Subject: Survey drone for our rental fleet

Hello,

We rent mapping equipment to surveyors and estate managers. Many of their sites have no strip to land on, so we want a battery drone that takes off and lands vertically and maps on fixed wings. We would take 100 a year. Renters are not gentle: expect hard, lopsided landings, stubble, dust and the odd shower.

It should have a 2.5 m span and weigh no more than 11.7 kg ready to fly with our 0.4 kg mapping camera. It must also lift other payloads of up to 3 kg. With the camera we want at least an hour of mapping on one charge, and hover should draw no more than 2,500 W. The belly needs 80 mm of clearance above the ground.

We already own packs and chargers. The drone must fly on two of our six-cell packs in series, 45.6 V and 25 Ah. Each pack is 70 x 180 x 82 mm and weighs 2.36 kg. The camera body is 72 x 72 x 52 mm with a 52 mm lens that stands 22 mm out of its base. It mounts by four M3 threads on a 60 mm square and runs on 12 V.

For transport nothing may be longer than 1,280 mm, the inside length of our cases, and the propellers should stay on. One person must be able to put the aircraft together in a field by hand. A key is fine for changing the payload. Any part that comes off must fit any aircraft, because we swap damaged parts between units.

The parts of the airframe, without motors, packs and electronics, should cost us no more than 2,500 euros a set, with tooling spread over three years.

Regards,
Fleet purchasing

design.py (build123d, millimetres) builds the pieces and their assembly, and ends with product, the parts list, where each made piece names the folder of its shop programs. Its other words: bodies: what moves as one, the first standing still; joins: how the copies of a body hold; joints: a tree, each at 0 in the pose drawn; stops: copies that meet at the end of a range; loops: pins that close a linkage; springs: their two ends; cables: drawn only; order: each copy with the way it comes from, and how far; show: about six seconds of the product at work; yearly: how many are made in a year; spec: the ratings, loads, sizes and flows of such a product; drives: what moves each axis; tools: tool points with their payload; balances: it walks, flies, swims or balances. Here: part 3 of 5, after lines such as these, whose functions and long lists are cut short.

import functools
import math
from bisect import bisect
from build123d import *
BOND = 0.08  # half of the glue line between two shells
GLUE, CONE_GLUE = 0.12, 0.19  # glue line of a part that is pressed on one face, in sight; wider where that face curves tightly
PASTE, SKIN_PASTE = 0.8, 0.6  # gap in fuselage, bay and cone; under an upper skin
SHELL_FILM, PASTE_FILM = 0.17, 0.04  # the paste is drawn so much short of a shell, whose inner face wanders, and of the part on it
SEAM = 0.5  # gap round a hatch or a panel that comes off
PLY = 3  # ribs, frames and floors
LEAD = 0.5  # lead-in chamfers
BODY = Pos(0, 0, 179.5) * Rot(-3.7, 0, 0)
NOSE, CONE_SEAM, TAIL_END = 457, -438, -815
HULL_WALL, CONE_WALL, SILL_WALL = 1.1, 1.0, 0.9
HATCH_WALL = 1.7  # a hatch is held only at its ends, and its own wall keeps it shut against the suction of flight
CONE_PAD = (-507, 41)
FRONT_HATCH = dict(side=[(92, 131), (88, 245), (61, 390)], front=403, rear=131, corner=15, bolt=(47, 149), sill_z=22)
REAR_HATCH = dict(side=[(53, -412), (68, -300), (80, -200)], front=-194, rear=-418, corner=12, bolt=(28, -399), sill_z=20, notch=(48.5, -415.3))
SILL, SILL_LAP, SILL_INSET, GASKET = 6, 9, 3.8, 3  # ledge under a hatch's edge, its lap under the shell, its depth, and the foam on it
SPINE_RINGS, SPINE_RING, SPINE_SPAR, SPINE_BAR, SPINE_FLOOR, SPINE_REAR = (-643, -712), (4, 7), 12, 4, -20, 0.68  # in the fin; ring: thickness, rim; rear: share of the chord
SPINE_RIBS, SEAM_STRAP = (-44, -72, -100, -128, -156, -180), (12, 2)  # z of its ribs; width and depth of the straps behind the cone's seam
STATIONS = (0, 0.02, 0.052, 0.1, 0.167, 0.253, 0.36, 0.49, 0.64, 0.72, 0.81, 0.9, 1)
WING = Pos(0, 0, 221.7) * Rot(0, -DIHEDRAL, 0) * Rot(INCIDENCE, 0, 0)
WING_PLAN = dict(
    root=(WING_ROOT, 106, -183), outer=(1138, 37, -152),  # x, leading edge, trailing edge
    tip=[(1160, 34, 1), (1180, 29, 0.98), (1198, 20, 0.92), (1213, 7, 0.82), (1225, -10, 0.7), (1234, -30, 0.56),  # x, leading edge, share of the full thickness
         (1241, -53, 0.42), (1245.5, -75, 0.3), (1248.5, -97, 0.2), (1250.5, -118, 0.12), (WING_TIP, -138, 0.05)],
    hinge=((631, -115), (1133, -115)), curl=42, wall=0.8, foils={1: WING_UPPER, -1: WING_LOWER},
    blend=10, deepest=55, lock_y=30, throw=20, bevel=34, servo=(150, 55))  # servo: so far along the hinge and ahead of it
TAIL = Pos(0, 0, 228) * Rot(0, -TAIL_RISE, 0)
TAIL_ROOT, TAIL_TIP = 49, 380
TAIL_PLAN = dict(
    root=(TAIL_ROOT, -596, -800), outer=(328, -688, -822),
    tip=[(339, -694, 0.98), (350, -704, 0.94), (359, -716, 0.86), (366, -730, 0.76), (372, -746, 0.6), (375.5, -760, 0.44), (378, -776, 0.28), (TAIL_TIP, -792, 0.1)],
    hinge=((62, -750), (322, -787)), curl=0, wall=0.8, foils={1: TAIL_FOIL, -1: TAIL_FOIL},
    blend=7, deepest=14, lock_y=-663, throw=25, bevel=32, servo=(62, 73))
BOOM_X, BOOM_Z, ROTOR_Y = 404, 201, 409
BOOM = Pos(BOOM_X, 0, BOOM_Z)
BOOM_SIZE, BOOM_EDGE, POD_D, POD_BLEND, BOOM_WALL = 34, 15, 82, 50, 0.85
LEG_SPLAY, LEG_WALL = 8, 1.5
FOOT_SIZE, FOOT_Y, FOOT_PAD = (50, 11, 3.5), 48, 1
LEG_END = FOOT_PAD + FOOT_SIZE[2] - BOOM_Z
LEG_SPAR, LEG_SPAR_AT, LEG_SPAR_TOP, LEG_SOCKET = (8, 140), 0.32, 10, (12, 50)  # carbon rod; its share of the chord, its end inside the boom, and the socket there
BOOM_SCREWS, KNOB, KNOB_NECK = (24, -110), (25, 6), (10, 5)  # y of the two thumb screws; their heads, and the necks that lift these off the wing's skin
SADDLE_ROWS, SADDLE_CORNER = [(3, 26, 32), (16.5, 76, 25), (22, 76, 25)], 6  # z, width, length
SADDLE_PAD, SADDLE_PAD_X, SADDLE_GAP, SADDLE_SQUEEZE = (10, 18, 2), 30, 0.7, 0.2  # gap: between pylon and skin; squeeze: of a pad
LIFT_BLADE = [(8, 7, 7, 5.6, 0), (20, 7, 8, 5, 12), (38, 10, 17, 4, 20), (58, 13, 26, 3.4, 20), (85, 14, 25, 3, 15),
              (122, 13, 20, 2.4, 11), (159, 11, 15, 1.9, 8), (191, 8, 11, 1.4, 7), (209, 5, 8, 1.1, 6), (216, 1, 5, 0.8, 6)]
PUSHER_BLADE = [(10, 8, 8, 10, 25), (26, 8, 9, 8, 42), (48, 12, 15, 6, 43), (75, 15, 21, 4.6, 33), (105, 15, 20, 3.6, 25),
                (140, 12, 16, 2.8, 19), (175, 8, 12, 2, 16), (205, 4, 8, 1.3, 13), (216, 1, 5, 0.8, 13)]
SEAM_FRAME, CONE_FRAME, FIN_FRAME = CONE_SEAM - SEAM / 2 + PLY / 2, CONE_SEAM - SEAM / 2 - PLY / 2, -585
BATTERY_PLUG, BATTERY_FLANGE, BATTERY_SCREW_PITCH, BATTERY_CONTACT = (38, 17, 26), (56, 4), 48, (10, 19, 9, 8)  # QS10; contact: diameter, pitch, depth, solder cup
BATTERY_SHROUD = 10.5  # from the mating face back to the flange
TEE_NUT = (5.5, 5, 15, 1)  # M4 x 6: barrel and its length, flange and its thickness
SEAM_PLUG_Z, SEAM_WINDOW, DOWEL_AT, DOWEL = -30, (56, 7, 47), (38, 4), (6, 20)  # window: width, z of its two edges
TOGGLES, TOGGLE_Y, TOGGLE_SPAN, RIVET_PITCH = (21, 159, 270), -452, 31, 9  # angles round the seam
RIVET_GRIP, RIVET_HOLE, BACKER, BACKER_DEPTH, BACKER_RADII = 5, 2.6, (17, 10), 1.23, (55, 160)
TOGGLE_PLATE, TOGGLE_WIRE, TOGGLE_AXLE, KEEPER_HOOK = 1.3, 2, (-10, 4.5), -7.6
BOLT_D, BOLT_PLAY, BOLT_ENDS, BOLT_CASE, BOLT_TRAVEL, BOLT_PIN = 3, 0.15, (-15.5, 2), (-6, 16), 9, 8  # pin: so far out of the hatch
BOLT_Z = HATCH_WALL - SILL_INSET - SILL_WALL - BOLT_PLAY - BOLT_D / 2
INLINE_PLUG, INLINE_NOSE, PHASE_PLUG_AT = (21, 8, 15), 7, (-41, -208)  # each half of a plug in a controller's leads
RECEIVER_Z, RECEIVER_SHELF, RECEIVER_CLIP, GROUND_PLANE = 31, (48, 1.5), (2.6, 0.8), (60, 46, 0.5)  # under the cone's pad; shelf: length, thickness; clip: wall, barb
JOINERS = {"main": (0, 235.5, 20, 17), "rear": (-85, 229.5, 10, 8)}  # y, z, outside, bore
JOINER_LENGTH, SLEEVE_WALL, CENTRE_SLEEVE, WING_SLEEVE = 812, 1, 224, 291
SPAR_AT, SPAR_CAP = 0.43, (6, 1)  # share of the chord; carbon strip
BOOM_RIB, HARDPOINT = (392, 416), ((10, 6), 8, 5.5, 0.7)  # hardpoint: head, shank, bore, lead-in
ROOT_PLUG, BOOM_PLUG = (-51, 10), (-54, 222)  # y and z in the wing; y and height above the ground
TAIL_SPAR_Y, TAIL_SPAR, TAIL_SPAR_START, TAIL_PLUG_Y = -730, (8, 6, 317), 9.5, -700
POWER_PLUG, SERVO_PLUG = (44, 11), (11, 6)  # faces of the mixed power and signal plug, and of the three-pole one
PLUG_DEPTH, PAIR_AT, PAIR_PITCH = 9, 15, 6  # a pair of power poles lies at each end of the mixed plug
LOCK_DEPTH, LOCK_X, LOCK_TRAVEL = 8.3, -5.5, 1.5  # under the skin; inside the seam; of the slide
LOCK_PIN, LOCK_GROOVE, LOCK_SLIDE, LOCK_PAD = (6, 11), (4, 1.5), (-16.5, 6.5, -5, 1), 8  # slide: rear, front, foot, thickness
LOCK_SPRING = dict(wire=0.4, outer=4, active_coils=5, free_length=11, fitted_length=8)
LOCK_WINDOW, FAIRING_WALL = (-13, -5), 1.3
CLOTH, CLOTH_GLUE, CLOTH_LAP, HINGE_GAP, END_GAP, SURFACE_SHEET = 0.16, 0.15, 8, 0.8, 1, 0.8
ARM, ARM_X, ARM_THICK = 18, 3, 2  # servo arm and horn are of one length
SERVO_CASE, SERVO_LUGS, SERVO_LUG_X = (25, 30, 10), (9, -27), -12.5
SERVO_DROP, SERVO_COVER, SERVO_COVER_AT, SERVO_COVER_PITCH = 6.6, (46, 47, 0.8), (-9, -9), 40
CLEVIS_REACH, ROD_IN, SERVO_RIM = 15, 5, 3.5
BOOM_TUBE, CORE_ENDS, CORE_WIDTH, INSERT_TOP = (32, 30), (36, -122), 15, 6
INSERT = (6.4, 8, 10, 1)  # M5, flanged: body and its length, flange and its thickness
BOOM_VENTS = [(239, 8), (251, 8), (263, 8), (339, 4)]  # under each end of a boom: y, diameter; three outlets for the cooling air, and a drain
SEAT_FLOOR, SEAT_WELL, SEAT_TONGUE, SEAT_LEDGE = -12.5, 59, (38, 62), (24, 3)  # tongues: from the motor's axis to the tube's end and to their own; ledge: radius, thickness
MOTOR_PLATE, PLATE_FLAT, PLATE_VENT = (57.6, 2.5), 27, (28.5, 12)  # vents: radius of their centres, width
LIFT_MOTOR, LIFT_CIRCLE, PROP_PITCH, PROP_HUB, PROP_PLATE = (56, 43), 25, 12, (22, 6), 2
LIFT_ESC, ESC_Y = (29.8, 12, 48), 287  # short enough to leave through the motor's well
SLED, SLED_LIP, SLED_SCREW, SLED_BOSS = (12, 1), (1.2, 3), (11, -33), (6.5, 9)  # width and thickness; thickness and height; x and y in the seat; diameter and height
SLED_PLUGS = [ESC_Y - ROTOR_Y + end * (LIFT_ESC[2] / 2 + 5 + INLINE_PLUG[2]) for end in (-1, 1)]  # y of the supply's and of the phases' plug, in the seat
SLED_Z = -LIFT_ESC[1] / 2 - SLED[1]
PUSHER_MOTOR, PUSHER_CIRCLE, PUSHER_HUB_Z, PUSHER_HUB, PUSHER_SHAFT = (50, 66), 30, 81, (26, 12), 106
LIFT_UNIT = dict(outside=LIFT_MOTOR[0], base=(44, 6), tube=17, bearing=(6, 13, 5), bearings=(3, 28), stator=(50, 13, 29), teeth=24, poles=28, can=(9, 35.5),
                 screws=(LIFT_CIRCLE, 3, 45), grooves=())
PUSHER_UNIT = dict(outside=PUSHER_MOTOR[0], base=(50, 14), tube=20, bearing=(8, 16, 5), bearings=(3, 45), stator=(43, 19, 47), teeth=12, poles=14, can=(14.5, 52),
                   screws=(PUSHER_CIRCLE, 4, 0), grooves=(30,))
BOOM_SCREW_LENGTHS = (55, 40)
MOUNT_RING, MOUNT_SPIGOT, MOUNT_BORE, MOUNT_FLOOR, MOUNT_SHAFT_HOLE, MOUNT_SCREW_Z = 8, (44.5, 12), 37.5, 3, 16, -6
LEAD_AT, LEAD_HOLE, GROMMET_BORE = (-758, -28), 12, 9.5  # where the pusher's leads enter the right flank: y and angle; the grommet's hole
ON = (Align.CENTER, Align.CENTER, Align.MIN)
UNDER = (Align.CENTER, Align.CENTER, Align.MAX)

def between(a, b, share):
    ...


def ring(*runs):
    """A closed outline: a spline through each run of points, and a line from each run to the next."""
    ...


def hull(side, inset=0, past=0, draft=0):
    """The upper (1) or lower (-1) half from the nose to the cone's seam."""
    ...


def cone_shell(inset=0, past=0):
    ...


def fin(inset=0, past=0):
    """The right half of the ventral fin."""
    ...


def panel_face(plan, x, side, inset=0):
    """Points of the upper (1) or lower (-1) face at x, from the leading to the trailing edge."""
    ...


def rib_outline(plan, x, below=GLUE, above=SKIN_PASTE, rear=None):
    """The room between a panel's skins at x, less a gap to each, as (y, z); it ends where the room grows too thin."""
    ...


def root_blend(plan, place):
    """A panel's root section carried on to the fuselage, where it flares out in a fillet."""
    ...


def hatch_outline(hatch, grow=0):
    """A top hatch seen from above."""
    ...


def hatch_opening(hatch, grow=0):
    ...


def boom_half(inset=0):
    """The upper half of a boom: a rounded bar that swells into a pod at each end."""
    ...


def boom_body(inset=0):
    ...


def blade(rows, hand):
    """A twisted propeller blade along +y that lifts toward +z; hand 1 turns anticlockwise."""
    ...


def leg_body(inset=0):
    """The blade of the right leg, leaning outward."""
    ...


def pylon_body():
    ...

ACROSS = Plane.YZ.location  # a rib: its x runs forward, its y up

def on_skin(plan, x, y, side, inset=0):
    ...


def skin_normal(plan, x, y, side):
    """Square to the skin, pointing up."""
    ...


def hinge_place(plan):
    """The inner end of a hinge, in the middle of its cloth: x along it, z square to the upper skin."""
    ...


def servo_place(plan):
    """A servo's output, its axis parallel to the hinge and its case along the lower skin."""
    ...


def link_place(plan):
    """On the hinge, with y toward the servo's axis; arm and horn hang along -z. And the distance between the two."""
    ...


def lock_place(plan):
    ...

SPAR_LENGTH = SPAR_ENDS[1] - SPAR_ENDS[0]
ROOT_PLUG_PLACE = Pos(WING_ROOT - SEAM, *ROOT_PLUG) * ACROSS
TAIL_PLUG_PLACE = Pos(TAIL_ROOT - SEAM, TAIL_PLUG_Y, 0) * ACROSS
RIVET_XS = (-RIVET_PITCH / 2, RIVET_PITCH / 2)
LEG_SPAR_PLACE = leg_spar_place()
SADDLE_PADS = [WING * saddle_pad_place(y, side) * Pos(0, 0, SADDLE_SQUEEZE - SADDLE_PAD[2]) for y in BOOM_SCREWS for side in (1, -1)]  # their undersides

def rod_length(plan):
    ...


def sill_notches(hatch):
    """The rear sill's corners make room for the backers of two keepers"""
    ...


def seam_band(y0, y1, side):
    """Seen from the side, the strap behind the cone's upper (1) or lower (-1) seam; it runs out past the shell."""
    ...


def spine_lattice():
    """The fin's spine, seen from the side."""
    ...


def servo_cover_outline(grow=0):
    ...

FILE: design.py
@functools.cache
def make_right_cone_paste():
    """On the two frames, the straps, the receiver's shelf, the spine's rings and lattice, and round the tail spar's hole."""
    spar, (thick, _), first_rib = BODY.inverse() * TAIL * Pos(0, TAIL_SPAR_Y, 0) * ACROSS, SPINE_RING, SPINE_RIBS[0]
    with BuildPart() as paste:
        with BuildSketch(Plane.YZ):
            add(spine_lattice())
            with Locations((SPINE_RINGS[0], first_rib + SPINE_BAR)):
                Rectangle(500, 100, align=(Align.CENTER, Align.MIN), mode=Mode.SUBTRACT)
            for y, width, foot in ((CONE_FRAME - 0.25, PLY - 0.5, -75), (FIN_FRAME, PLY, -75), *((y, thick, first_rib) for y in SPINE_RINGS)):
                with Locations((y, foot)):
                    Rectangle(width, 150, align=(Align.CENTER, Align.MIN))
            with Locations((CONE_PAD[0] + RECEIVER_SHELF[0] / 2, RECEIVER_Z)):
                Rectangle(CONE_PAD[0] + RECEIVER_SHELF[0] / 2 - FIN_FRAME, RECEIVER_SHELF[1], align=(Align.MAX, Align.MAX))
        extrude(amount=70, both=True)
        with BuildSketch(Plane.YZ):
            add([seam_band(CONE_FRAME, TAIL_END + MOUNT_SPIGOT[1] + 6, 1), seam_band(TOGGLE_Y - BACKER[1], FIN_FRAME, -1)])
        extrude(amount=SEAM_STRAP[0] / 2, both=True)
        with Locations(spar * Pos(0, 0, 12)):
            Box(2 * (SPINE_RINGS[1] - TAIL_SPAR_Y + thick / 2), 13, 40, align=ON)
            Cylinder(TAIL_SPAR[0] / 2 + 0.5, 40, align=ON, mode=Mode.SUBTRACT)
        add(cone_shell(CONE_WALL + SHELL_FILM, 1).fuse(fin(CONE_WALL + SHELL_FILM, 1)), mode=Mode.INTERSECT)
        add([cone_shell(CONE_WALL + PASTE - PASTE_FILM, 1), fin(CONE_WALL + PASTE - PASTE_FILM, 1)], mode=Mode.SUBTRACT)
        split(bisect_by=Plane.YZ.offset(BOND))
    return paste.part


def make_left_cone_paste():
    return mirror(make_right_cone_paste(), Plane.YZ)


# ---------------------------------------------------------------- root fairings and locks

def fairing(plan, place, skin_of_body, bosses, holes, plug_place, plug):
    """A hollow stub with a wall toward its panel; bosses and holes are (place, diameter, length) along the span."""
    root, lock = plan["root"][0] - SEAM, lock_place(plan)
    rear, front, foot, thick = LOCK_SLIDE
    with BuildPart() as stub:
        add(root_blend(plan, place))
        with BuildPart(mode=Mode.SUBTRACT):
            with BuildSketch(Plane.YZ.offset(root - 2)):
                add(rib_outline(plan, root, FAIRING_WALL - plan["wall"], FAIRING_WALL - plan["wall"]))
            extrude(amount=-root)
            with Locations(lock * Pos(0, (rear + front - 2) / 2, foot - 2)):
                Box(19, front - rear + 6, 30, align=ON, mode=Mode.SUBTRACT)
            with Locations(plug_place):
                Box(plug[0] + 3, plug[1] + 3, PLUG_DEPTH + 1.2, align=UNDER, mode=Mode.SUBTRACT)
            for at, diameter, length in bosses:
                with Locations(at):
                    Cylinder(diameter / 2, length, align=UNDER, mode=Mode.SUBTRACT)
        add(place.inverse() * BODY * skin_of_body, mode=Mode.SUBTRACT)
        for at, diameter, length in holes:
            with Locations(at):
                Cylinder(diameter / 2, length, align=UNDER, mode=Mode.SUBTRACT)
        with BuildSketch(plug_place):
            RectangleRounded(plug[0] + 0.2, plug[1] + 0.2, 2)
        extrude(amount=PLUG_DEPTH, both=True, mode=Mode.SUBTRACT)
        with Locations(plug_place):
            Box(plug[0] - 4, plug[1] - 1.5, 2 * PLUG_DEPTH + 6, mode=Mode.SUBTRACT)
        with Locations(lock * Pos(LOCK_X, (rear - LOCK_TRAVEL - 0.3 + front + 0.1) / 2, foot - 0.2)):
            Box(thick + 0.5, front - rear + LOCK_TRAVEL + 0.4, 30, align=ON, mode=Mode.SUBTRACT)
        with Locations(lock * Pos(LOCK_X - LOCK_SPRING["outer"] / 2 - 0.2, LOCK_WINDOW[0], 0)):
            Box(10, LOCK_SPRING["fitted_length"] + 0.4, LOCK_SPRING["outer"] + 0.4, align=(Align.MIN, Align.MIN, Align.CENTER), mode=Mode.SUBTRACT)
        with Locations(lock * ACROSS):
            Cylinder(LOCK_PIN[0] / 2 + 0.1, LOCK_PIN[1] + 0.5, align=UNDER, mode=Mode.SUBTRACT)
            with Locations((0, 0, -SEAM)):
                Cone(LOCK_PIN[0] / 2, LOCK_PIN[0] / 2 + 0.6, 0.6, align=UNDER, mode=Mode.SUBTRACT)
    return stub.part


SLEEVE_SCREW = Pos(102, JOINERS["main"][0], JOINERS["main"][1] + JOINERS["main"][2] / 2 + SLEEVE_WALL + 6.5)


@functools.cache
def make_right_wing_fairing():
    ends = [(WING.inverse() * Pos(CENTRE_SLEEVE / 2 + 0.1, y, z) * ACROSS, d) for y, z, d, _ in JOINERS.values()]
    holes = [(at, d + 2 * SLEEVE_WALL + 0.2, 60) for at, d in ends] + [(at * Pos(0, 0, 5), d + 0.6, 10) for at, d in ends]
    with BuildPart() as stub:
        add(fairing(WING_PLAN, WING, hull(1, -0.08), [(at * Pos(0, 0, 2), d + 2 * SLEEVE_WALL + 3.4, 17) for at, d in ends], holes, ROOT_PLUG_PLACE, POWER_PLUG))
        with BuildSketch(WING.inverse() * SLEEVE_SCREW):  # a low drop-shaped boss, whose screw holds the sleeve while its glue sets
            Circle(4.5)
            Polygon((-4.4, -0.8), (-0.7, -26), (0.7, -26), (4.4, -0.8), align=None)
        extrude(amount=-3.6)
        with Locations(WING.inverse() * SLEEVE_SCREW):
            Hole(1.15, 8)
    return stub.part


def make_left_wing_fairing():
    return mirror(make_right_wing_fairing(), Plane.YZ)


@functools.cache
def make_right_tail_fairing():
    spar = Pos(TAIL_ROOT - 1, TAIL_SPAR_Y, 0) * ACROSS
    return fairing(TAIL_PLAN, TAIL, cone_shell(-0.08), [(spar, TAIL_SPAR[0] + 3.4, 30)], [(spar * Pos(0, 0, 2), TAIL_SPAR[0] + 0.2, 40)], TAIL_PLUG_PLACE, SERVO_PLUG)


def make_left_tail_fairing():
    return mirror(make_right_tail_fairing(), Plane.YZ)


LOCK_FLANGE, LOCK_NOSE = (12, 1.5), (3, 3)  # diameter and length of each


def make_lock_pin():
    """Along z from the root rib's face. Its full shank is bonded through the rib, the slide pulls its flange against the rib's back, and the grooved nose enters the fairing."""
    (diameter, length), (groove, width), (flange, thick), (tip, taper) = LOCK_PIN, LOCK_GROOVE, LOCK_FLANGE, LOCK_NOSE
    with BuildPart() as pin:
        with BuildSketch(Plane.XZ):
            Polygon((0, -length), (tip / 2, -length), (diameter / 2, taper - length), (diameter / 2, LOCK_X - width / 2), (groove / 2, LOCK_X - width / 2),
                    (groove / 2, LOCK_X + width / 2), (diameter / 2, LOCK_X + width / 2), (diameter / 2, PLY), (flange / 2, PLY), (flange / 2, PLY + thick), (0, PLY + thick), align=None)
        revolve(axis=Axis.Z)
    return pin.part


SLIDE_TOP = LOCK_DEPTH + 2  # top of the thumb pad, above the pin's axis


def slide_holes():
    with BuildSketch() as holes:
        with Locations((LOCK_TRAVEL, 0)):
            Circle(LOCK_PIN[0] / 2 + 0.55)
        with Locations((LOCK_WINDOW[1], 0)):
            Rectangle(LOCK_SPRING["fitted_length"] + LOCK_TRAVEL + 0.4, LOCK_SPRING["outer"] + 0.4, align=(Align.MAX, Align.CENTER))
            Circle(1.2, mode=Mode.SUBTRACT)  # seats the spring
    return holes.sketch


@functools.cache
def make_right_lock_slide():
    """Bent from sheet: x forward, y up, the thumb pad toward +z."""
    rear, front, foot, thick = LOCK_SLIDE
    with BuildPart() as slide:
        with BuildSketch(Plane.YZ.offset(rear)) as profile:
            Polygon((foot, -thick / 2), (SLIDE_TOP, -thick / 2), (SLIDE_TOP, LOCK_PAD - thick / 2), (SLIDE_TOP - thick, LOCK_PAD - thick / 2),
                    (SLIDE_TOP - thick, thick / 2), (foot, thick / 2), align=None)
            for corner, radius in (((SLIDE_TOP, -thick / 2), 2 * thick), ((SLIDE_TOP - thick, thick / 2), thick)):
                fillet(profile.vertices().sort_by_distance(corner)[0], radius)
        extrude(amount=front - rear)
        extrude(slide_holes(), thick, both=True, mode=Mode.SUBTRACT)
    return slide.part


def make_left_lock_slide():
    return mirror(make_right_lock_slide(), Plane.YZ)


def make_lock_spring():
    with BuildPart() as spring:
        Cylinder(LOCK_SPRING["outer"] / 2, LOCK_SPRING["fitted_length"], align=ON)
        Hole(LOCK_SPRING["outer"] / 2 - LOCK_SPRING["wire"])
    return spring.part


# ---------------------------------------------------------------- control surfaces, in the frame of their hinge

def surface_corners(plan):
    """A control surface seen from above: inner and outer end of its front edge, outer and inner end of its trailing edge."""
    (x0, y0), (x1, y1), to_hinge = *plan["hinge"], hinge_place(plan).inverse()
    x0, x1 = x0 + END_GAP, x1 - END_GAP
    fronts = [on_skin(plan, x, between(y0, y1, (x - x0 + END_GAP) / (x1 - x0 + 2 * END_GAP)) - HINGE_GAP, 1, plan["wall"]) for x in (x0, x1)]
    tails = [panel_face(plan, x, 1, plan["wall"])[-1] for x in (x1, x0)]
    return [Vector(*tuple((to_hinge * Pos(p)).position)[:2], 0) for p in fronts + tails]


def underside(plan):
    """The plane of the lower skin behind the hinge, z up."""
    x, y = plan["hinge"][0]
    return Plane(hinge_place(plan).inverse() * Location(Plane(on_skin(plan, x, y - 15, -1), z_dir=skin_normal(plan, x, y - 15, -1))))


def surface_wedge(plan, inset=0, past=0):
    """The body under a control surface's top sheet; its front is bevelled for the downward throw."""
    floor, bevel, top = underside(plan).offset(inset), math.tan(math.radians(plan["bevel"])), past - CLOTH / 2 - 0.01
    corners, rims, floors = surface_corners(plan), [], []
    aft = (corners[3] - corners[0]) / (corners[0].Y - corners[3].Y)
    for k, corner in enumerate(corners):
        inward = (corners[k ^ 1] - corner).normalized() * inset
        lean = Vector(0.06 if k in (0, 3) else -0.06, 0, -1) + aft * (bevel if k < 2 else -0.06)
        rim = corner + inward + aft * inset * (math.hypot(1, bevel) if k < 2 else -1)
        rims.append(rim - lean * top)
        floors.append(rim + lean * ((floor.origin - rim).dot(floor.z_dir) / lean.dot(floor.z_dir)))
    return Solid.make_loft([Wire.make_polygon(floors), Wire.make_polygon(rims)], ruled=True)


@functools.cache
def surface_tray(name):
    plan = WING_PLAN if name == "wing" else TAIL_PLAN
    with BuildPart() as tray:
        add(surface_wedge(plan))
        add(surface_wedge(plan, plan["wall"], 1), mode=Mode.SUBTRACT)
    return tray.part


def make_right_aileron_tray():
    return surface_tray("wing")


def make_left_aileron_tray():
    return mirror(surface_tray("wing"), Plane.YZ)


def make_right_ruddervator_tray():
    return surface_tray("tail")


def make_left_ruddervator_tray():
    return mirror(surface_tray("tail"), Plane.YZ)


def surface_sheet(plan):
    with BuildPart() as sheet:
        with BuildSketch():
            Polygon(*((p.X, p.Y) for p in surface_corners(plan)[::-1]), align=None)
        extrude(amount=SURFACE_SHEET / 2, both=True)
    return sheet.part


def make_aileron_sheet():
    return surface_sheet(WING_PLAN)


def make_ruddervator_sheet():
    return surface_sheet(TAIL_PLAN)


def hinge_cloth(plan):
    """Aramid cloth, bonded under the upper skins of panel and surface."""
    with BuildPart() as cloth:
        with BuildSketch():
            with Locations((math.dist(*plan["hinge"]) / 2, 0)):
                Rectangle(math.dist(*plan["hinge"]) - 8, 2 * CLOTH_LAP)
        extrude(amount=CLOTH / 2, both=True)
    return cloth.part


def make_aileron_hinge():
    return hinge_cloth(WING_PLAN)


def make_ruddervator_hinge():
    return hinge_cloth(TAIL_PLAN)

def horn(plan):
    """In the linkage's frame: a foot bonded under the surface, and a blade out to the pin."""
    to_link = link_place(plan)[0].inverse() * hinge_place(plan)
    floor = Plane(to_link * underside(plan).location).offset(-0.05)

    def on_floor(y):
        return floor.origin.Z - ((ARM_X - floor.origin.X) * floor.z_dir.X + (y - floor.origin.Y) * floor.z_dir.Y) / floor.z_dir.Z

    with BuildPart() as part:
        with BuildSketch(Plane((ARM_X, -19, on_floor(-19)), Vector(0, 1, 0).cross(floor.z_dir), floor.z_dir)):
            RectangleRounded(12, 20, 3)
        extrude(amount=-1.2)
        with BuildSketch(Plane.YZ.offset(ARM_X)):
            Polygon((-27, on_floor(-27) - 0.6), (0, -ARM - 2.8), (0, -ARM + 2.8), (-10, on_floor(-10) - 0.6), align=None)
            with Locations((0, -ARM)):
                Circle(2.8)
                Circle(0.85, mode=Mode.SUBTRACT)
        extrude(amount=ARM_THICK / 2, both=True)
    return part.part


def make_right_aileron_horn():
    return horn(WING_PLAN)


def make_left_aileron_horn():
    return mirror(horn(WING_PLAN), Plane.YZ)


def make_right_ruddervator_horn():
    return horn(TAIL_PLAN)


def make_left_ruddervator_horn():
    return mirror(horn(TAIL_PLAN), Plane.YZ)


COVER_SCREWS = [(SERVO_COVER_AT[0] + s * SERVO_COVER_PITCH / 2, SERVO_COVER_AT[1]) for s in (1, -1)]
LUG_SCREWS = [(SERVO_LUG_X, y) for y in SERVO_LUGS]


@functools.cache
def servo_frame(name):
    """Bonded on the lower skin round the servo's opening, and into the core's pocket; servo and cover are screwed into it from below"""
    plan = WING_PLAN if name == "wing" else TAIL_PLAN
    place, seat = servo_place(plan), SERVO_COVER[2] - SERVO_DROP
    room = Solid.make_loft([Plane.YZ.offset(x) * rib_outline(plan, x, CONE_GLUE - 0.03).outer_wire() for x in (place.position.X - 50, place.position.X + 35)], ruled=True)
    with BuildPart() as frame:
        with BuildSketch(Plane.XY.offset(seat - 2)):
            add(servo_cover_outline(SERVO_RIM))
        extrude(amount=4.2)
        add(place.inverse() * room, mode=Mode.INTERSECT)
        with BuildSketch(Plane.XY.offset(seat - 3)):
            add(servo_cover_outline(0.1))
        extrude(amount=3, mode=Mode.SUBTRACT)
        with BuildSketch(Plane.XY.offset(seat)):
            add(servo_cover_outline())
        extrude(amount=2.2)
        with Locations(*((x, y, seat) for x, y in COVER_SCREWS)):
            Cylinder(2.8, 7, align=ON)
        for x, y in LUG_SCREWS:
            with Locations((x, y + math.copysign(1.3, y), seat)):
                Box(11, 8.2, 12, align=ON)
        with Locations((SERVO_COVER_AT[0], SERVO_COVER_AT[1], 1)):
            Box(34, 43, 20, align=UNDER, mode=Mode.SUBTRACT)
        with Locations(*((x, y, 0) for x, y in COVER_SCREWS + LUG_SCREWS)):
            Cylinder(0.85, 30, mode=Mode.SUBTRACT)
    return frame.part


def make_right_wing_servo_frame():
    return servo_frame("wing")


def make_left_wing_servo_frame():
    return mirror(servo_frame("wing"), Plane.YZ)


def make_right_tail_servo_frame():
    return servo_frame("tail")


def make_left_tail_servo_frame():
    return mirror(servo_frame("tail"), Plane.YZ)


def make_servo_cover():
    with BuildPart() as cover:
        with BuildSketch():
            add(servo_cover_outline())
            with Locations(*COVER_SCREWS):
                Circle(1.2, mode=Mode.SUBTRACT)
            with Locations((ARM_X, 0)):
                SlotOverall(19, ARM_THICK + 1.6, rotation=90, mode=Mode.SUBTRACT)
        extrude(amount=SERVO_COVER[2] / 2, both=True)
    return cover.part


# ---------------------------------------------------------------- booms

BOOM_FIT = BOOM_WALL + CONE_GLUE - 0.03
TUBE_END = ROTOR_Y - SEAT_TONGUE[0]
LEG_HOLE_Y = (LEG_SPAR_PLACE * Pos(0, 0, (BOOM_TUBE[0] / 2 + LEG_SPAR_TOP) / -Plane(LEG_SPAR_PLACE).z_dir.Z)).position.Y


def under_boom(grow=0):
    """Holes under a boom as (y, diameter): outlets, drains, and the way of the leg's spar."""
    return [(end * y, d + grow) for end in (1, -1) for y, d in BOOM_VENTS] + [(LEG_HOLE_Y, LEG_SPAR[0] + 1.2 + grow)]


def boom_plug_window(grow):
    with BuildSketch() as window:
        with Locations((0, BOOM_PLUG[0])):
            RectangleRounded(POWER_PLUG[1] + grow, POWER_PLUG[0] + grow, 2)
    return window.sketch


def boom_windows(side):
    """Above: the motors, the two hardpoints and the plug. Below: the motors' and the sleds' screws, the wells' vents, and the tube's holes."""
    with BuildSketch() as holes:
        with Locations((0, ROTOR_Y), (0, -ROTOR_Y)):
            if side > 0:
                Circle(SEAT_WELL / 2)
            else:
                with PolarLocations(LIFT_CIRCLE / 2, 4, 45):
                    Circle(3.5)
                with PolarLocations(PLATE_VENT[0] - 3.5, 4):
                    SlotOverall(PLATE_VENT[1], 6, rotation=90)
                Circle(4)
        if side < 0:
            with Locations(*((-end * SLED_SCREW[0], end * (ROTOR_Y + SLED_SCREW[1])) for end in (1, -1))):
                Circle(3.5)
        if side > 0:
            with Locations(*((0, y) for y in BOOM_SCREWS)):
                Circle(HARDPOINT[1] / 2 + 0.75)
            add(boom_plug_window(0.6))
        else:
            for y, diameter in under_boom(1):
                with Locations((0, y)):
                    Circle(diameter / 2)
    return holes.sketch


def boom_shell(side):
    """Both shells are drawn crown up."""
    with BuildPart() as shell:
        add(boom_half())
        add(boom_half(BOOM_WALL), mode=Mode.SUBTRACT)
        split(bisect_by=Plane.XY.offset(BOND))
        extrude(boom_windows(side), BOOM_SIZE, dir=(0, 0, 1), mode=Mode.SUBTRACT)
    return shell.part


def make_upper_boom_shell():
    return boom_shell(1)


def make_lower_boom_shell():
    return boom_shell(-1)


def tube_openings():
    """On top of a boom's tube: the plug's window, and for the hardpoints a hole and a slot."""
    size = HARDPOINT[1] + 0.1
    with BuildSketch() as openings:
        add(boom_plug_window(0.6))
        with Locations((0, BOOM_SCREWS[0])):
            Circle(size / 2)
        with Locations((0, BOOM_SCREWS[1])):
            SlotOverall(size + 1, size, rotation=90)
    return openings.sketch


def make_boom_tube():
    """The boom's spar, in one length from pod to pod. Both shells are bonded on it, and it spreads the controllers' heat"""
    with BuildPart() as spar:
        with BuildSketch(Plane.XZ):
            Circle(BOOM_TUBE[0] / 2)
            Circle(BOOM_TUBE[1] / 2, mode=Mode.SUBTRACT)
        extrude(amount=TUBE_END, both=True)
        extrude(tube_openings(), BOOM_TUBE[0], dir=(0, 0, 1), mode=Mode.SUBTRACT)
        for y, diameter in under_boom():
            with Locations((0, y, 0)):
                Cylinder(diameter / 2, BOOM_TUBE[0], align=UNDER, mode=Mode.SUBTRACT)
    return spar.part


def tube_bore(front, rear):
    """What may be slid into the boom's tube and bonded there."""
    return Solid.make_cylinder(BOOM_TUBE[1] / 2 - GLUE, front - rear, Plane.XZ.offset(-front))


def make_boom_core():
    """Inside the tube under the wing, it holds the plug and the inserts, whose flanges the screws draw against it from below; the leads pass on both sides"""
    (front, rear), (barrel, length, flange, _) = CORE_ENDS, INSERT
    with BuildPart() as core_:
        add(tube_bore(front, rear))
        Box(CORE_WIDTH, 2 * ROTOR_Y, BOOM_SIZE, mode=Mode.INTERSECT)
        with BuildSketch(Plane.YZ):
            with Locations((sum(BOOM_SCREWS) / 2, -0.5)):
                SlotOverall(BOOM_SCREWS[0] - BOOM_SCREWS[1] - 18, 21)
        extrude(amount=CORE_WIDTH, both=True, mode=Mode.SUBTRACT)
        extrude(boom_plug_window(0.2), BOOM_SIZE, dir=(0, 0, 1), mode=Mode.SUBTRACT)
        with Locations(*((0, y, INSERT_TOP) for y in BOOM_SCREWS)):
            Cylinder(HARDPOINT[1] / 2 + 0.6, BOOM_SIZE, align=ON, mode=Mode.SUBTRACT)
            Hole(barrel / 2 - 0.04, length)
            with Locations((0, 0, -length)):
                Cylinder(flange / 2 + 0.3, BOOM_SIZE, align=UNDER, mode=Mode.SUBTRACT)
    return core_.part


@functools.cache
def make_right_leg_socket():
    """Inside the tube, it takes the end of the leg's spar; the leads pass on both sides"""
    thick, length = LEG_SOCKET
    middle = (LEG_SPAR_PLACE.position.Y + LEG_HOLE_Y) / 2
    with BuildPart() as socket_:
        add(tube_bore(middle + length / 2, middle - length / 2))
        with Locations(LEG_SPAR_PLACE):
            Box(thick, 200, 200, mode=Mode.INTERSECT)
            Cylinder(LEG_SPAR[0] / 2 + 0.1, 60, align=ON, mode=Mode.SUBTRACT)
    return socket_.part


def make_left_leg_socket():
    return mirror(make_right_leg_socket(), Plane.YZ)


def plate_outline(grow=0):
    """A motor's plate; its flat clocks it in the seat."""
    with BuildSketch() as outline:
        Circle(MOTOR_PLATE[0] / 2 + grow)
        with PolarLocations(PLATE_FLAT + grow, 1, 45):
            Rectangle(10, 40, align=(Align.MIN, Align.CENTER), mode=Mode.SUBTRACT)
    return outline.sketch


def make_motor_plate():
    """The motor is screwed to it, metal on metal, and the thrust pulls it against the seat's ledge. Air and rain leave the well through its notches"""
    with BuildPart() as plate:
        with BuildSketch():
            add(plate_outline())
            Circle(7, mode=Mode.SUBTRACT)
            with PolarLocations(LIFT_CIRCLE / 2, 4, 45):
                Circle(1.7, mode=Mode.SUBTRACT)
            with PolarLocations(PLATE_VENT[0], 4):
                Circle(PLATE_VENT[1] / 2, mode=Mode.SUBTRACT)
        extrude(amount=MOTOR_PLATE[1] / 2, both=True)
    return plate.part


def make_motor_seat():
    """Fills a pod. Two tongues enter the tube toward -y; the controller on its sled and its cooling air pass between them, above the well's drains"""
    (near, far), (ledge, ledge_thick), (width, gap) = SEAT_TONGUE, SEAT_LEDGE, (LIFT_ESC[0] + 0.6, LIFT_ESC[1] + SLED[1] + 0.6)
    with BuildPart() as seat:
        with BuildSketch(Plane.XY.offset(SEAT_FLOOR - MOTOR_PLATE[1])):
            Circle(SEAT_WELL / 2 + 2)
            Rectangle(width + 10, near, align=(Align.CENTER, Align.MAX))
        extrude(amount=BOOM_SIZE)
        with Locations((0, -ROTOR_Y, 0)):
            add(boom_body(BOOM_FIT), mode=Mode.INTERSECT)
        add(tube_bore(1 - near, -far))
        chamfer(seat.edges().group_by(Axis.Y)[0], LEAD)
        with BuildSketch(Plane.XZ):
            with Locations((0, SLED_Z)):
                Rectangle(width, gap, align=(Align.CENTER, Align.MIN))
        extrude(amount=far, mode=Mode.SUBTRACT)
        with Locations((*SLED_SCREW, 0)):
            Cylinder(1.65, BOOM_SIZE, align=UNDER, mode=Mode.SUBTRACT)
        with Locations((0, 0, SEAT_FLOOR + ledge_thick)):
            Cylinder(SEAT_WELL / 2, BOOM_SIZE, align=ON, mode=Mode.SUBTRACT)
        with BuildSketch(Plane.XY.offset(SEAT_FLOOR)):
            add(plate_outline(GLUE))
        extrude(amount=-2 * MOTOR_PLATE[1], mode=Mode.SUBTRACT)
        with BuildSketch(Plane.XY.offset(SEAT_FLOOR)):
            Circle(ledge)
            Rectangle(MOTOR_PLATE[0] - 2, PLATE_VENT[1])
            Rectangle(PLATE_VENT[1], MOTOR_PLATE[0] - 2)
        extrude(amount=2 * ledge_thick, mode=Mode.SUBTRACT)
        with BuildSketch(Plane.YZ):  # a ramp for the motor's leads
            Polygon((-ledge + 4, SEAT_FLOOR + 0.5), (-ledge + 4, 0), (-near - 14, 0), (-SEAT_WELL / 2 - 1, SEAT_FLOOR + 0.5), align=None)
        extrude(amount=7, both=True, mode=Mode.SUBTRACT)
    return seat.part


def make_controller_sled():
    """A thin strap that carries a lift controller between two lips, and its two plugs. It bends to pass the motor's well, and pushes the controller into the tube or
    draws it out by its boss, which stops at the tube's end and takes one screw from below. Only a side arm reaches there, to leave the ramp to the leads"""
    (width, thick), (lip, lip_high), (x, y), (boss, boss_high) = SLED, SLED_LIP, SLED_SCREW, SLED_BOSS
    rear, front, edge = SLED_PLUGS[0] - INLINE_PLUG[2], SLED_PLUGS[1] + INLINE_PLUG[2], x + 1.5
    with BuildPart() as sled:
        with BuildSketch(Plane.XY.offset(SLED_Z)):
            Polygon((-width / 2, rear), (width / 2, rear), (width / 2, SLED_PLUGS[1]), (edge, front), (edge, y), (edge - 5, y), (edge - 5, front + 16), (-width / 2, front), align=None)
        extrude(amount=thick)
        with Locations((0, ESC_Y - ROTOR_Y, SLED_Z)), GridLocations(0, LIFT_ESC[2] + lip + 0.3, 1, 2):
            Box(width, lip, thick + lip_high, align=ON)
        with Locations((x, y, SLED_Z)):
            Cylinder(boss / 2, boss_high, align=ON)
            Hole(1.15)
    return sled.part


@functools.cache
def make_right_pylon():
    to_boom = BOOM.inverse() * WING
    sections = []
    for x in (BOOM_X - 50, BOOM_X + 50):
        face = [p - Vector(0, 0, SADDLE_GAP) for p in panel_face(WING_PLAN, x, -1)]
        face = [p + Vector(0, SADDLE_GAP * (1 - 2 * s), 0) for p, s in zip(face, STATIONS)]
        sections.append(ring(face, [face[-1] + Vector(0, 0, 40)], [face[0] + Vector(0, 0, 40)]))
    with BuildPart() as pylon:
        add(pylon_body())
        for y in BOOM_SCREWS:
            for z, width, length in SADDLE_ROWS:
                with BuildSketch(Plane((0, y, z))):
                    RectangleRounded(width, length, SADDLE_CORNER)
            loft(ruled=True)
        add([boom_body(-0.05), to_boom * Solid.make_loft(sections)], mode=Mode.SUBTRACT)
        with Locations(*((0, y, 0) for y in BOOM_SCREWS)):
            Hole(HARDPOINT[1] / 2 + 0.6, 50)
        extrude(boom_plug_window(0.6), 50, dir=(0, 0, 1), mode=Mode.SUBTRACT)
        for place in SADDLE_PADS:
            with BuildSketch(BOOM.inverse() * place):
                RectangleRounded(SADDLE_PAD[0] + 0.6, SADDLE_PAD[1] + 0.6, 2.3)
            extrude(amount=2 * SADDLE_PAD[2], mode=Mode.SUBTRACT)
    return pylon.part


def make_left_pylon():
    return mirror(make_right_pylon(), Plane.YZ)


def make_saddle_pad():
    with BuildPart() as pad_:
        with BuildSketch():
            RectangleRounded(*SADDLE_PAD[:2], 2)
        extrude(amount=SADDLE_PAD[2] / 2, both=True)
    return pad_.part


FOOT = Pos(-(LEG_END + BOOM_SIZE / 2) * math.tan(math.radians(LEG_SPLAY)), FOOT_Y, LEG_END) * Rot(0, 0, 90)


@functools.cache
def make_right_leg():
    with BuildPart() as leg:
        add(leg_body())
        with BuildPart(mode=Mode.SUBTRACT):
            add(Pos(0, 0, 0.5) * leg_body(LEG_WALL))
            split(bisect_by=Plane.XY.offset(LEG_END + 40))
            with Locations(LEG_SPAR_PLACE):
                Box(60, LEG_SPAR[0] + 2 * LEG_WALL, 400, mode=Mode.SUBTRACT)  # a web across the blade, round its spar
        add(boom_body(-0.05), mode=Mode.SUBTRACT)
        with Locations(LEG_SPAR_PLACE):
            Cylinder(LEG_SPAR[0] / 2 + 0.1, LEG_SPAR[1] + 1, align=ON, mode=Mode.SUBTRACT)
        with BuildSketch(FOOT):
            SlotOverall(*FOOT_SIZE[:2])
        extrude(amount=-FOOT_SIZE[2])
    return leg.part


def make_left_leg():
    return mirror(make_right_leg(), Plane.YZ)


def make_foot_pad():
    with BuildPart() as pad_:
        with BuildSketch():
            SlotOverall(FOOT_SIZE[0] - 2, FOOT_SIZE[1] - 2)
        extrude(amount=FOOT_PAD / 2, both=True)
    return pad_.part


# ---------------------------------------------------------------- bought: fasteners

def profile(*points):
    """Half a section as (radius, z)."""
    with BuildSketch(Plane.XZ) as half:
        Polygon(*points, align=None)
    return half.sketch


def screw(diameter, length, head, height, crown, point=0):
    """The head's edge is rounded by `crown`; a tapping screw has a point."""
    tip = point or 0.12 * diameter
    with BuildPart() as part:
        revolve(profile((0, -length), (diameter * (0.1 if point else 0.38), -length), (diameter / 2, tip - length), (diameter / 2, 0), (head / 2, 0), (head / 2, height),
                        (0, height)), Axis.Z)
        fillet(part.edges().filter_by(GeomType.CIRCLE).sort_by(Axis.Z)[-1], crown)
        with BuildSketch(Plane.XY.offset(height)):
            RegularPolygon(0.36 * diameter, 6, major_radius=False)
        extrude(amount=-0.55 * height, mode=Mode.SUBTRACT)
    return part.part


def button_screw(length):
    return screw(3, length, 5.7, 1.65, 1.4)


def make_motor_screw():
    return button_screw(8)


def make_plug_screw():
    return button_screw(10)


def make_propeller_screw():
    return button_screw(14)


def make_pusher_screw():
    return screw(4, 10, 7, 4, 0.4)


def make_bay_screw():
    return screw(4, 12, 7, 4, 0.4)


def make_board_screw():
    return screw(2.9, 9.5, 5.5, 2.4, 1.2, point=2.3)


def make_servo_screw():
    return screw(2.2, 6.5, 4.2, 1.8, 0.9, point=1.8)


def make_sleeve_screw():
    return screw(2.9, 6.5, 5.5, 2.4, 1.2, point=2.3)


def make_sled_screw():
    return screw(2.9, 16, 5.5, 2.4, 1.2, point=2.3)


def thumb_screw(length):
    with BuildPart() as part:
        with Locations((0, 0, KNOB_NECK[1])):
            Cylinder(KNOB[0] / 2, KNOB[1], align=ON)
        chamfer(part.edges().filter_by(GeomType.CIRCLE), 0.8)
        with Locations((0, 0, KNOB_NECK[1])), PolarLocations(KNOB[0] / 2 + 0.1, 40):
            Cylinder(0.5, KNOB[1], align=ON, mode=Mode.SUBTRACT)
        revolve(profile((0, KNOB_NECK[1]), (0, -length), (2, -length), (2.5, LEAD - length), (2.5, 0), (KNOB_NECK[0] / 2, 0), (KNOB_NECK[0] / 2, KNOB_NECK[1])), Axis.Z)
    return part.part


def make_front_boom_screw():
    return thumb_screw(BOOM_SCREW_LENGTHS[0])


def make_rear_boom_screw():
    return thumb_screw(BOOM_SCREW_LENGTHS[1])


def tube(outside, bore, length, align=ON):
    with BuildPart() as part:
        Cylinder(outside / 2, length, align=align)
        Hole(bore / 2)
    return part.part


def nut(diameter, flats, height, collar=0):
    with BuildPart() as part:
        with BuildSketch():
            RegularPolygon(flats / 2, 6, major_radius=False)
        extrude(amount=height)
        if collar:
            with Locations((0, 0, height)):
                Cone(0.47 * flats, 0.4 * flats, collar, align=ON)
        Hole(diameter / 2)
    return part.part


def make_clevis_nut():
    return nut(2, 4, 1.6)


def make_propeller_nut():
    return nut(8, 13, 6.8, 2.4)


def make_bay_washer():
    return tube(9, 4.3, 0.8)


def make_propeller_washer():
    return tube(16, 8.4, 1.6)


def make_insert():
    barrel, length, flange, thick = INSERT
    with BuildPart() as part:
        revolve(profile((2.5, 0), (2.5, -length - thick), (flange / 2, -length - thick), (flange / 2, -length), (barrel / 2, -length), (barrel / 2, 0)), Axis.Z)
    return part.part


def make_grommet():
    r, bore = LEAD_HOLE / 2, GROMMET_BORE / 2
    with BuildPart() as part:
        revolve(profile((bore, 1), (r + 0.8, 1), (r + 1.3, 0.5), (r + 1.3, 0), (r, 0), (r, -1.8), (r + 0.6, -1.8), (r - 0.6, -3.5), (bore, -3.5)), Axis.Z)
    return part.part


def make_tee_nut():
    barrel, length, flange, thick = TEE_NUT
    with BuildPart() as part:
        revolve(profile((2, -length), (barrel / 2, -length), (barrel / 2, 0), (flange / 2, 0), (flange / 2, thick), (2, thick)), Axis.Z)
    return part.part


def make_rivet():
    with BuildPart() as part:
        revolve(profile((0, -RIVET_GRIP - 1.5), (1.3, -RIVET_GRIP - 1.1), (2.2, -RIVET_GRIP), (1.25, -RIVET_GRIP), (1.25, 0), (2.2, 0), (1.3, 1.1), (0, 1.5)), Axis.Z)
    return part.part


def dowel(diameter, length):
    with BuildPart() as part:
        Cylinder(diameter / 2, length, align=ON)
        chamfer(part.edges().filter_by(GeomType.CIRCLE), diameter / 10)
    return part.part


def make_dowel():
    return dowel(*DOWEL)


def make_clevis_pin():
    return dowel(1.5, 6)


def pushrod(plan):
    with BuildPart() as rod:
        Cylinder(1, rod_length(plan), align=UNDER)  # M2
    return rod.part


def make_aileron_rod():
    return pushrod(WING_PLAN)


def make_ruddervator_rod():
    return pushrod(TAIL_PLAN)


def make_clevis():
    with BuildPart() as part:
        with Locations((0, 0, -2.5)):
            Box(4.4, 4.4, CLEVIS_REACH - 2.5, align=ON)
        Cylinder(2, CLEVIS_REACH, align=ON)
        with Locations((0, 0, 7)):
            Box(ARM_THICK + 0.3, 5, 10, align=UNDER, mode=Mode.SUBTRACT)
        Cylinder(0.75, 5, rotation=(0, 90, 0), mode=Mode.SUBTRACT)
        with Locations((0, 0, CLEVIS_REACH)):
            Hole(1, CLEVIS_REACH - 7)
    return part.part


# ---------------------------------------------------------------- bought: carbon stock

def joiner(name):
    return tube(*JOINERS[name][2:], JOINER_LENGTH, Align.CENTER)


def sleeve(name, length):
    return tube(JOINERS[name][2] + 2 * SLEEVE_WALL, JOINERS[name][2] + 0.1, length, Align.CENTER)


def make_main_joiner():
    return joiner("main")


def make_rear_joiner():
    return joiner("rear")


def make_main_centre_sleeve():
    return sleeve("main", CENTRE_SLEEVE)


def make_rear_centre_sleeve():
    return sleeve("rear", CENTRE_SLEEVE)


def make_main_wing_sleeve():
    return sleeve("main", WING_SLEEVE)


def make_rear_wing_sleeve():
    return sleeve("rear", WING_SLEEVE)


def make_spar_cap():
    with BuildPart() as strip:
        Box(SPAR_LENGTH, *SPAR_CAP, align=(Align.MIN, Align.CENTER, Align.CENTER))
    return strip.part


def make_tail_spar():
    return tube(*TAIL_SPAR)


def make_leg_spar():
    return dowel(*LEG_SPAR)


# ---------------------------------------------------------------- bought: motors and propellers

def motor_base(unit):
    """The fixed part of an outrunner: a tapped foot, and the tube that carries bearings and stator."""
    (foot, high), (_, seat, width), (low, upper), (circle, thread, turn) = unit["base"], unit["bearing"], unit["bearings"], unit["screws"]
    top = upper + width
    with BuildPart() as base:
        revolve(profile((seat / 2, 0), (foot / 2 - 1, 0), (foot / 2, 1), (foot / 2, high), (unit["tube"] / 2, high), (unit["tube"] / 2, top), (seat / 2, top),
                        (seat / 2, upper), (seat / 2 - 1, upper), (seat / 2 - 1, low + width), (seat / 2, low + width)), Axis.Z)
        with PolarLocations(circle / 2, 4, turn):
            Cylinder(thread / 2, min(high, 9), align=ON, mode=Mode.SUBTRACT)
    return base.part


def stator(unit):
    """A laminated star with a coil on each tooth."""
    diameter, low, high = unit["stator"]
    root, tip = 0.32 * diameter, diameter / 2 - 1.5
    pitch = math.tau * root / unit["teeth"]
    with BuildPart() as star:
        with BuildSketch(Plane.XY.offset(low)):
            Circle(diameter / 2)
            with PolarLocations(root, unit["teeth"], 180 / unit["teeth"]):
                Rectangle(diameter, 0.35 * pitch, align=(Align.MIN, Align.CENTER), mode=Mode.SUBTRACT)
            Circle(unit["tube"] / 2, mode=Mode.SUBTRACT)
        extrude(amount=high - low)
        with Locations((0, 0, (low + high) / 2)), PolarLocations((root + tip) / 2, unit["teeth"]):
            Box(tip - root - 1, 0.9 * pitch, high - low + 5)
    return star.part


def flux_ring(unit):
    low, high = unit["can"]
    gap = unit["stator"][0] / 2 + 0.3
    with BuildPart() as can:
        with BuildSketch(Plane.XY.offset(low)):
            Circle(unit["outside"] / 2)
            Circle(gap + 1.4, mode=Mode.SUBTRACT)
        extrude(amount=high - low)
        for z in unit["grooves"]:
            revolve(profile((unit["outside"] / 2 - 0.5, z), (unit["outside"] / 2 + 0.5, z - 1.2), (unit["outside"] / 2 + 0.5, z + 1.2)), Axis.Z, mode=Mode.SUBTRACT)
        with Locations((0, 0, sum(unit["stator"][1:]) / 2)), PolarLocations(gap + 0.75, unit["poles"]):
            Box(1.5, 4.6 * gap / unit["poles"], unit["stator"][2] - unit["stator"][1])  # magnets
    return can.part


def bearing_ring(unit, outer):
    bore, outside, width = unit["bearing"]
    race = between(bore, outside, 0.32)
    return tube(outside, race + 0.1, width) if outer else tube(race, bore, width)


def shaft_profile(unit, end):
    """The shaft from its clip under the lower bearing to its collar on the upper one."""
    (bore, _, width), (low, upper) = unit["bearing"], unit["bearings"]
    r, collar, top = bore / 2, bore / 2 + 1, upper + width
    return profile((0, 1), (r, 1), (r, low - 0.8), (collar, low - 0.8), (collar, low), (r, low), (r, top), (collar, top), (collar, top + 1.5), (r, top + 1.5), (r, end), (0, end))


def make_lift_motor_base():
    return motor_base(LIFT_UNIT)


def make_lift_stator():
    return stator(LIFT_UNIT)


def make_lift_flux_ring():
    return flux_ring(LIFT_UNIT)


def make_lift_outer_ring():
    return bearing_ring(LIFT_UNIT, True)


def make_lift_inner_ring():
    return bearing_ring(LIFT_UNIT, False)


def make_lift_bell():
    """A closed, flat lid with a raised ring round the hub; the slit under its rim is the outlet of the motor's fan."""
    rim, top, seam, hub = LIFT_MOTOR[0] / 2, LIFT_MOTOR[1], LIFT_UNIT["can"][1], PROP_HUB[0] / 2
    with BuildPart() as bell:
        revolve(shaft_profile(LIFT_UNIT, top), Axis.Z)
        revolve(profile((0, seam - 1), (9, seam - 1), (10, top - 3), (rim - 3, top - 3), (rim - 3, seam), (rim, seam), (rim, seam + 2), (rim - 1.5, seam + 2), (rim - 1.5, top - 3.5),
                        (rim, top - 3.5), (rim, top - 2.3), (rim - LEAD, top - 1.8), (hub + 5, top - 1.8), (hub + 4.5, top - 1), (hub + 1, top - 1), (hub, top), (2, top), (2, top + 4.5),
                        (1.5, top + 5), (0, top + 5)), Axis.Z)
        with Locations((0, 0, seam + 2)), PolarLocations(rim - 2, 12):
            Box(6, 9, top - seam - 5.5, align=ON, mode=Mode.SUBTRACT)
        with Locations((0, 0, top)), GridLocations(0, PROP_PITCH, 1, 2):
            Hole(1.5, 7.5)
    return bell.part


def make_pusher_base():
    return motor_base(PUSHER_UNIT)


def make_pusher_stator():
    return stator(PUSHER_UNIT)


def make_pusher_flux_ring():
    return flux_ring(PUSHER_UNIT)


def make_pusher_outer_ring():
    return bearing_ring(PUSHER_UNIT, True)


def make_pusher_inner_ring():
    return bearing_ring(PUSHER_UNIT, False)


def make_pusher_bell():
    rim, top, seam, shaft = PUSHER_MOTOR[0] / 2, PUSHER_MOTOR[1], PUSHER_UNIT["can"][1], PUSHER_UNIT["bearing"][0] / 2
    with BuildPart() as bell:
        revolve(profile((shaft, seam), (9, seam), (10, seam + 5), (18, seam + 4.5), (rim - 1.8, seam), (rim, seam), (rim - 0.5, seam + 2), (19, seam + 7), (13, seam + 8),
                        (12, top - 1), (11, top), (shaft, top)), Axis.Z)
        with Locations((0, 0, top)), PolarLocations(18, 6):
            Hole(4, 14)
    return bell.part


def make_pusher_shaft():
    with BuildPart() as shaft:
        revolve(shaft_profile(PUSHER_UNIT, PUSHER_SHAFT), Axis.Z)
        chamfer(shaft.edges().filter_by(GeomType.CIRCLE).sort_by(Axis.Z)[-1], 0.8)
        with Locations((0, 0, PUSHER_HUB_Z)):
            Cone(6, 10, 4, align=UNDER)  # drive washer
    return shaft.part


def lift_holes():
    with BuildSketch() as holes:
        Circle(2.05)
        with GridLocations(0, PROP_PITCH, 1, 2):
            Circle(1.6)
    return holes.sketch


def propeller(rows, hand, hub, holes):
    with BuildPart() as part:
        Cylinder(hub[0] / 2, hub[1])
        with PolarLocations(0, 2):
            add(blade(rows, hand))
        extrude(holes, hub[1], both=True, mode=Mode.SUBTRACT)
    return part.part


def make_clockwise_propeller():
    return propeller(LIFT_BLADE, -1, PROP_HUB, lift_holes())


def make_anticlockwise_propeller():
    return propeller(LIFT_BLADE, 1, PROP_HUB, lift_holes())


def make_pusher_propeller():
    return propeller(PUSHER_BLADE, 1, PUSHER_HUB, Circle(PUSHER_UNIT["bearing"][0] / 2 + 0.05))


def make_propeller_plate():
    with BuildPart() as plate:
        Cylinder(PROP_HUB[0] / 2 - 1, PROP_PLATE, align=ON)
        extrude(lift_holes(), PROP_PLATE, mode=Mode.SUBTRACT)
    return plate.part


def make_servo_case():
    length, width, thick = SERVO_CASE
    with BuildPart() as case:
        with Locations((0, sum(SERVO_LUGS) / 2, 0)):
            Box(length, width, thick, align=(Align.MAX, Align.CENTER, Align.CENTER))
        chamfer(case.edges().filter_by(Axis.X), 0.8)
        with BuildSketch():
            with Locations((SERVO_LUG_X, sum(SERVO_LUGS) / 2)):
                SlotCenterToCenter(SERVO_LUGS[0] - SERVO_LUGS[1], 6, rotation=90)
            with Locations(*LUG_SCREWS):
                Circle(1.2, mode=Mode.SUBTRACT)
        extrude(amount=1, both=True)
        Cylinder(2.55, 12.2, rotation=(0, 90, 0), mode=Mode.SUBTRACT)
    return case.part


def make_servo_arm():
    with BuildPart() as arm:
        with BuildSketch(Plane.YZ.offset(ARM_X)):
            Circle(3.6)
            Polygon((-3.6, 0), (-2.6, -ARM), (2.6, -ARM), (3.6, 0), align=None)
            with Locations((0, -ARM)):
                Circle(2.6)
                Circle(0.8, mode=Mode.SUBTRACT)
        extrude(amount=ARM_THICK / 2, both=True)
        with BuildSketch(Plane.YZ.offset(ARM_X)):
            Circle(2.5)
        extrude(amount=-6 - ARM_X)
    return arm.part


# ---------------------------------------------------------------- bought: latches

def make_toggle_base():
    with BuildPart() as base:
        with BuildSketch():
            with Locations((0, -3.5)):
                RectangleRounded(16, 21, 1)
            with Locations(*((x, 0) for x in RIVET_XS)):
                Circle(1.3, mode=Mode.SUBTRACT)
        extrude(amount=TOGGLE_PLATE)
    return base.part


def make_toggle_lever():
    """Shut, it points aft."""
    with BuildPart() as lever:
        with BuildSketch(Plane.YZ):
            Polygon((7, TOGGLE_PLATE), (7, 6), (3, 9), (-14, 9), (-32, 6), (-39, 7), (-39, 5.5), (-30, 2), (-14, TOGGLE_PLATE), align=None)
        extrude(amount=8, both=True)
        with BuildSketch():
            Polygon((-8, 7), (-8, -14), (-4.5, -39), (4.5, -39), (8, -14), (8, 7), align=None)
        extrude(amount=10, mode=Mode.INTERSECT)
        with Locations((0, 1.5, TOGGLE_PLATE)):
            Box(14, 11, 10, align=ON, mode=Mode.SUBTRACT)
        with Locations((0, *TOGGLE_AXLE)):
            Cylinder(TOGGLE_WIRE / 2, 20, rotation=(0, 90, 0), mode=Mode.SUBTRACT)
    return lever.part


def make_toggle_loop():
    """A wire loop with a compression spring on each side."""
    (start, z), reach, side = TOGGLE_AXLE, TOGGLE_SPAN + KEEPER_HOOK + TOGGLE_WIRE / 2, 13
    with BuildPart() as loop:
        with BuildLine():
            FilletPolyline((0, start, z), (side, start, z), (side, reach, z), (0, reach, z), radius=4)
        with BuildSketch(Plane.YZ):
            with Locations(TOGGLE_AXLE):
                Circle(TOGGLE_WIRE / 2)
        sweep()
        with Locations((side, start + 12, z)):
            Cylinder(3.5, 15, rotation=(90, 0, 0))
        mirror(about=Plane.YZ)
    return loop.part


def make_keeper():
    hook, t, lip = KEEPER_HOOK, TOGGLE_PLATE, 5.8
    with BuildPart() as keeper:
        with BuildSketch():
            with Locations((0, -2)):
                RectangleRounded(18, 14, 2)
            with Locations(*((x, 0) for x in RIVET_XS)):
                Circle(1.3, mode=Mode.SUBTRACT)
        extrude(amount=t)
        with BuildSketch(Plane.YZ):
            Polygon((hook - t, 0), (hook, 0), (hook, lip), (hook + 2.2, lip), (hook + 2.2, lip + t), (hook - t / 2, lip + t), (hook - t, lip), align=None)
        extrude(amount=7, both=True)
    return keeper.part


def make_bolt_case():
    rear, front = BOLT_CASE
    with BuildPart() as case:
        with Locations((0, (rear + front) / 2, -0.26)):
            Box(8, front - rear, 2.2 - BOLT_Z, align=UNDER)
        with BuildSketch(Plane.XY.offset(-0.5)):  # a rim that locates the case in the hatch's slot
            with Locations((0, BOLT_TRAVEL / 2)):
                SlotCenterToCenter(BOLT_TRAVEL, 2.9, rotation=90)
        extrude(amount=1)
        with Locations(Pos(0, front - 1, BOLT_Z) * Rot(90, 0, 0)):
            Cylinder(BOLT_D / 2 + 0.05, front - rear, align=ON, mode=Mode.SUBTRACT)
        with BuildSketch(Plane.XY.offset(1)):
            with Locations((0, BOLT_TRAVEL / 2)):
                SlotCenterToCenter(BOLT_TRAVEL, 2.06, rotation=90)
        extrude(amount=BOLT_Z - 1, mode=Mode.SUBTRACT)
    return case.part


def make_bolt():
    tip, heel = BOLT_ENDS
    with BuildPart() as bolt:
        with Locations(Pos(0, heel, BOLT_Z) * Rot(90, 0, 0)):
            Cylinder(BOLT_D / 2, heel - tip, align=ON)
        chamfer(bolt.edges().filter_by(GeomType.CIRCLE).sort_by(Axis.Y)[0], 0.8)
        with Locations((0, 0, BOLT_Z)):
            Cylinder(1, BOLT_PIN + HATCH_WALL - BOLT_Z, align=ON)
    return bolt.part


def make_bolt_spring():
    return tube(BOLT_D, BOLT_D - 0.5, BOLT_CASE[1] - 1 - BOLT_ENDS[1])


def sill_tape(hatch):
    """Bonds a sill under the shell, and sets it deep enough for the gasket"""
    with BuildPart() as tape:
        with BuildSketch(Plane.XY.offset(hatch["sill_z"])):
            add(hatch_opening(hatch, 6))
            add(hatch_opening(hatch, 0.3), mode=Mode.SUBTRACT)
            if "notch" in hatch:
                add(sill_notches(hatch), mode=Mode.SUBTRACT)
        extrude(amount=120)
        add(hull(1, HULL_WALL + 0.02, 1), mode=Mode.INTERSECT)
        add(hull(1, SILL_INSET), mode=Mode.SUBTRACT)
    return tape.part


def make_front_sill_tape():
    return sill_tape(FRONT_HATCH)


def make_rear_sill_tape():
    return sill_tape(REAR_HATCH)


def gasket(hatch):
    """Foam on the sill, drawn at its free height; the hatch squeezes it by 30%"""
    with BuildPart() as tape:
        with BuildSketch(Plane.XY.offset(10)):  # its width is taken from above, so on the steep flanks it is drawn wider than the tape
            add(hatch_outline(hatch, -1))
            add(hatch_outline(hatch, -1 - GASKET), mode=Mode.SUBTRACT)
        extrude(amount=150)
        add(hull(1, SILL_INSET - GASKET + 0.03, 1), mode=Mode.INTERSECT)
        add(hull(1, SILL_INSET), mode=Mode.SUBTRACT)
    return tape.part


def make_front_gasket():
    return gasket(FRONT_HATCH)


def make_rear_gasket():
    return gasket(REAR_HATCH)


# ---------------------------------------------------------------- bought: electrics

# Pins: x, y, diameter, length. The power pins are longer and lead; the signal row is off centre, which keys the plug
POWER_PINS = [*((end * PAIR_AT + s * PAIR_PITCH / 2, 0, 4, 6) for end in (1, -1) for s in (1, -1)), *((x, y, 1, 4.5) for x in (-6, -3.5, -1, 1.5, 4) for y in (-2, 2))]
SERVO_PINS = [(x, 0, 1, 6) for x in (-3, -0.5, 3)]


def socket(face, pins):
    with BuildPart() as part:
        with BuildSketch():
            RectangleRounded(*face, 2)
        extrude(amount=-PLUG_DEPTH)
        for x, y, diameter, _ in pins:
            with Locations((x, y, 0)):
                CounterSinkHole(diameter / 2 + 0.1, diameter / 2 + LEAD, 7)
    return part.part


def plug(face, pins):
    with BuildPart() as part:
        with BuildSketch(Plane.XY.offset(SEAM)):
            RectangleRounded(*face, 2)
        extrude(amount=PLUG_DEPTH)
        for x, y, diameter, length in pins:
            with Locations((x, y, SEAM)):
                Cylinder(diameter / 2, length, align=UNDER)
    return part.part


def make_power_socket():
    return socket(POWER_PLUG, POWER_PINS)


def make_power_plug():
    return plug(POWER_PLUG, POWER_PINS)

def make_servo_socket():
    return socket(SERVO_PLUG, SERVO_PINS)


def make_servo_plug():
    return plug(SERVO_PLUG, SERVO_PINS)


def keyed(width, height):
    """A plug's nose, with two corners cut off so that it goes in one way only."""
    with BuildSketch() as nose:
        Rectangle(width, height)
        chamfer(nose.vertices().group_by(Axis.X)[0], height / 4)
    return nose.sketch


def make_battery_plug():
    """The male half, on the aircraft, which is dead without the packs: pins in a shroud toward +z, a tapped flange, and solder cups behind."""
    (width, height, length), (flange, thick), (pin, pitch, depth, cup) = BATTERY_PLUG, BATTERY_FLANGE, BATTERY_CONTACT
    with BuildPart() as part:
        with BuildSketch():
            RectangleRounded(width, height, 2)
        extrude(amount=-length)
        with BuildSketch(Plane.XY.offset(-BATTERY_SHROUD)):
            RectangleRounded(flange, height, 2)
            with GridLocations(BATTERY_SCREW_PITCH, 0, 2, 1):
                Circle(1.5, mode=Mode.SUBTRACT)
        extrude(amount=-thick)
        extrude(keyed(width - 3, height - 3), depth, dir=(0, 0, -1), mode=Mode.SUBTRACT)
        with Locations((0, 0, -1)), GridLocations(pitch, 0, 2, 1):
            Cylinder(pin / 2, length + cup - 1, align=UNDER)
    return part.part
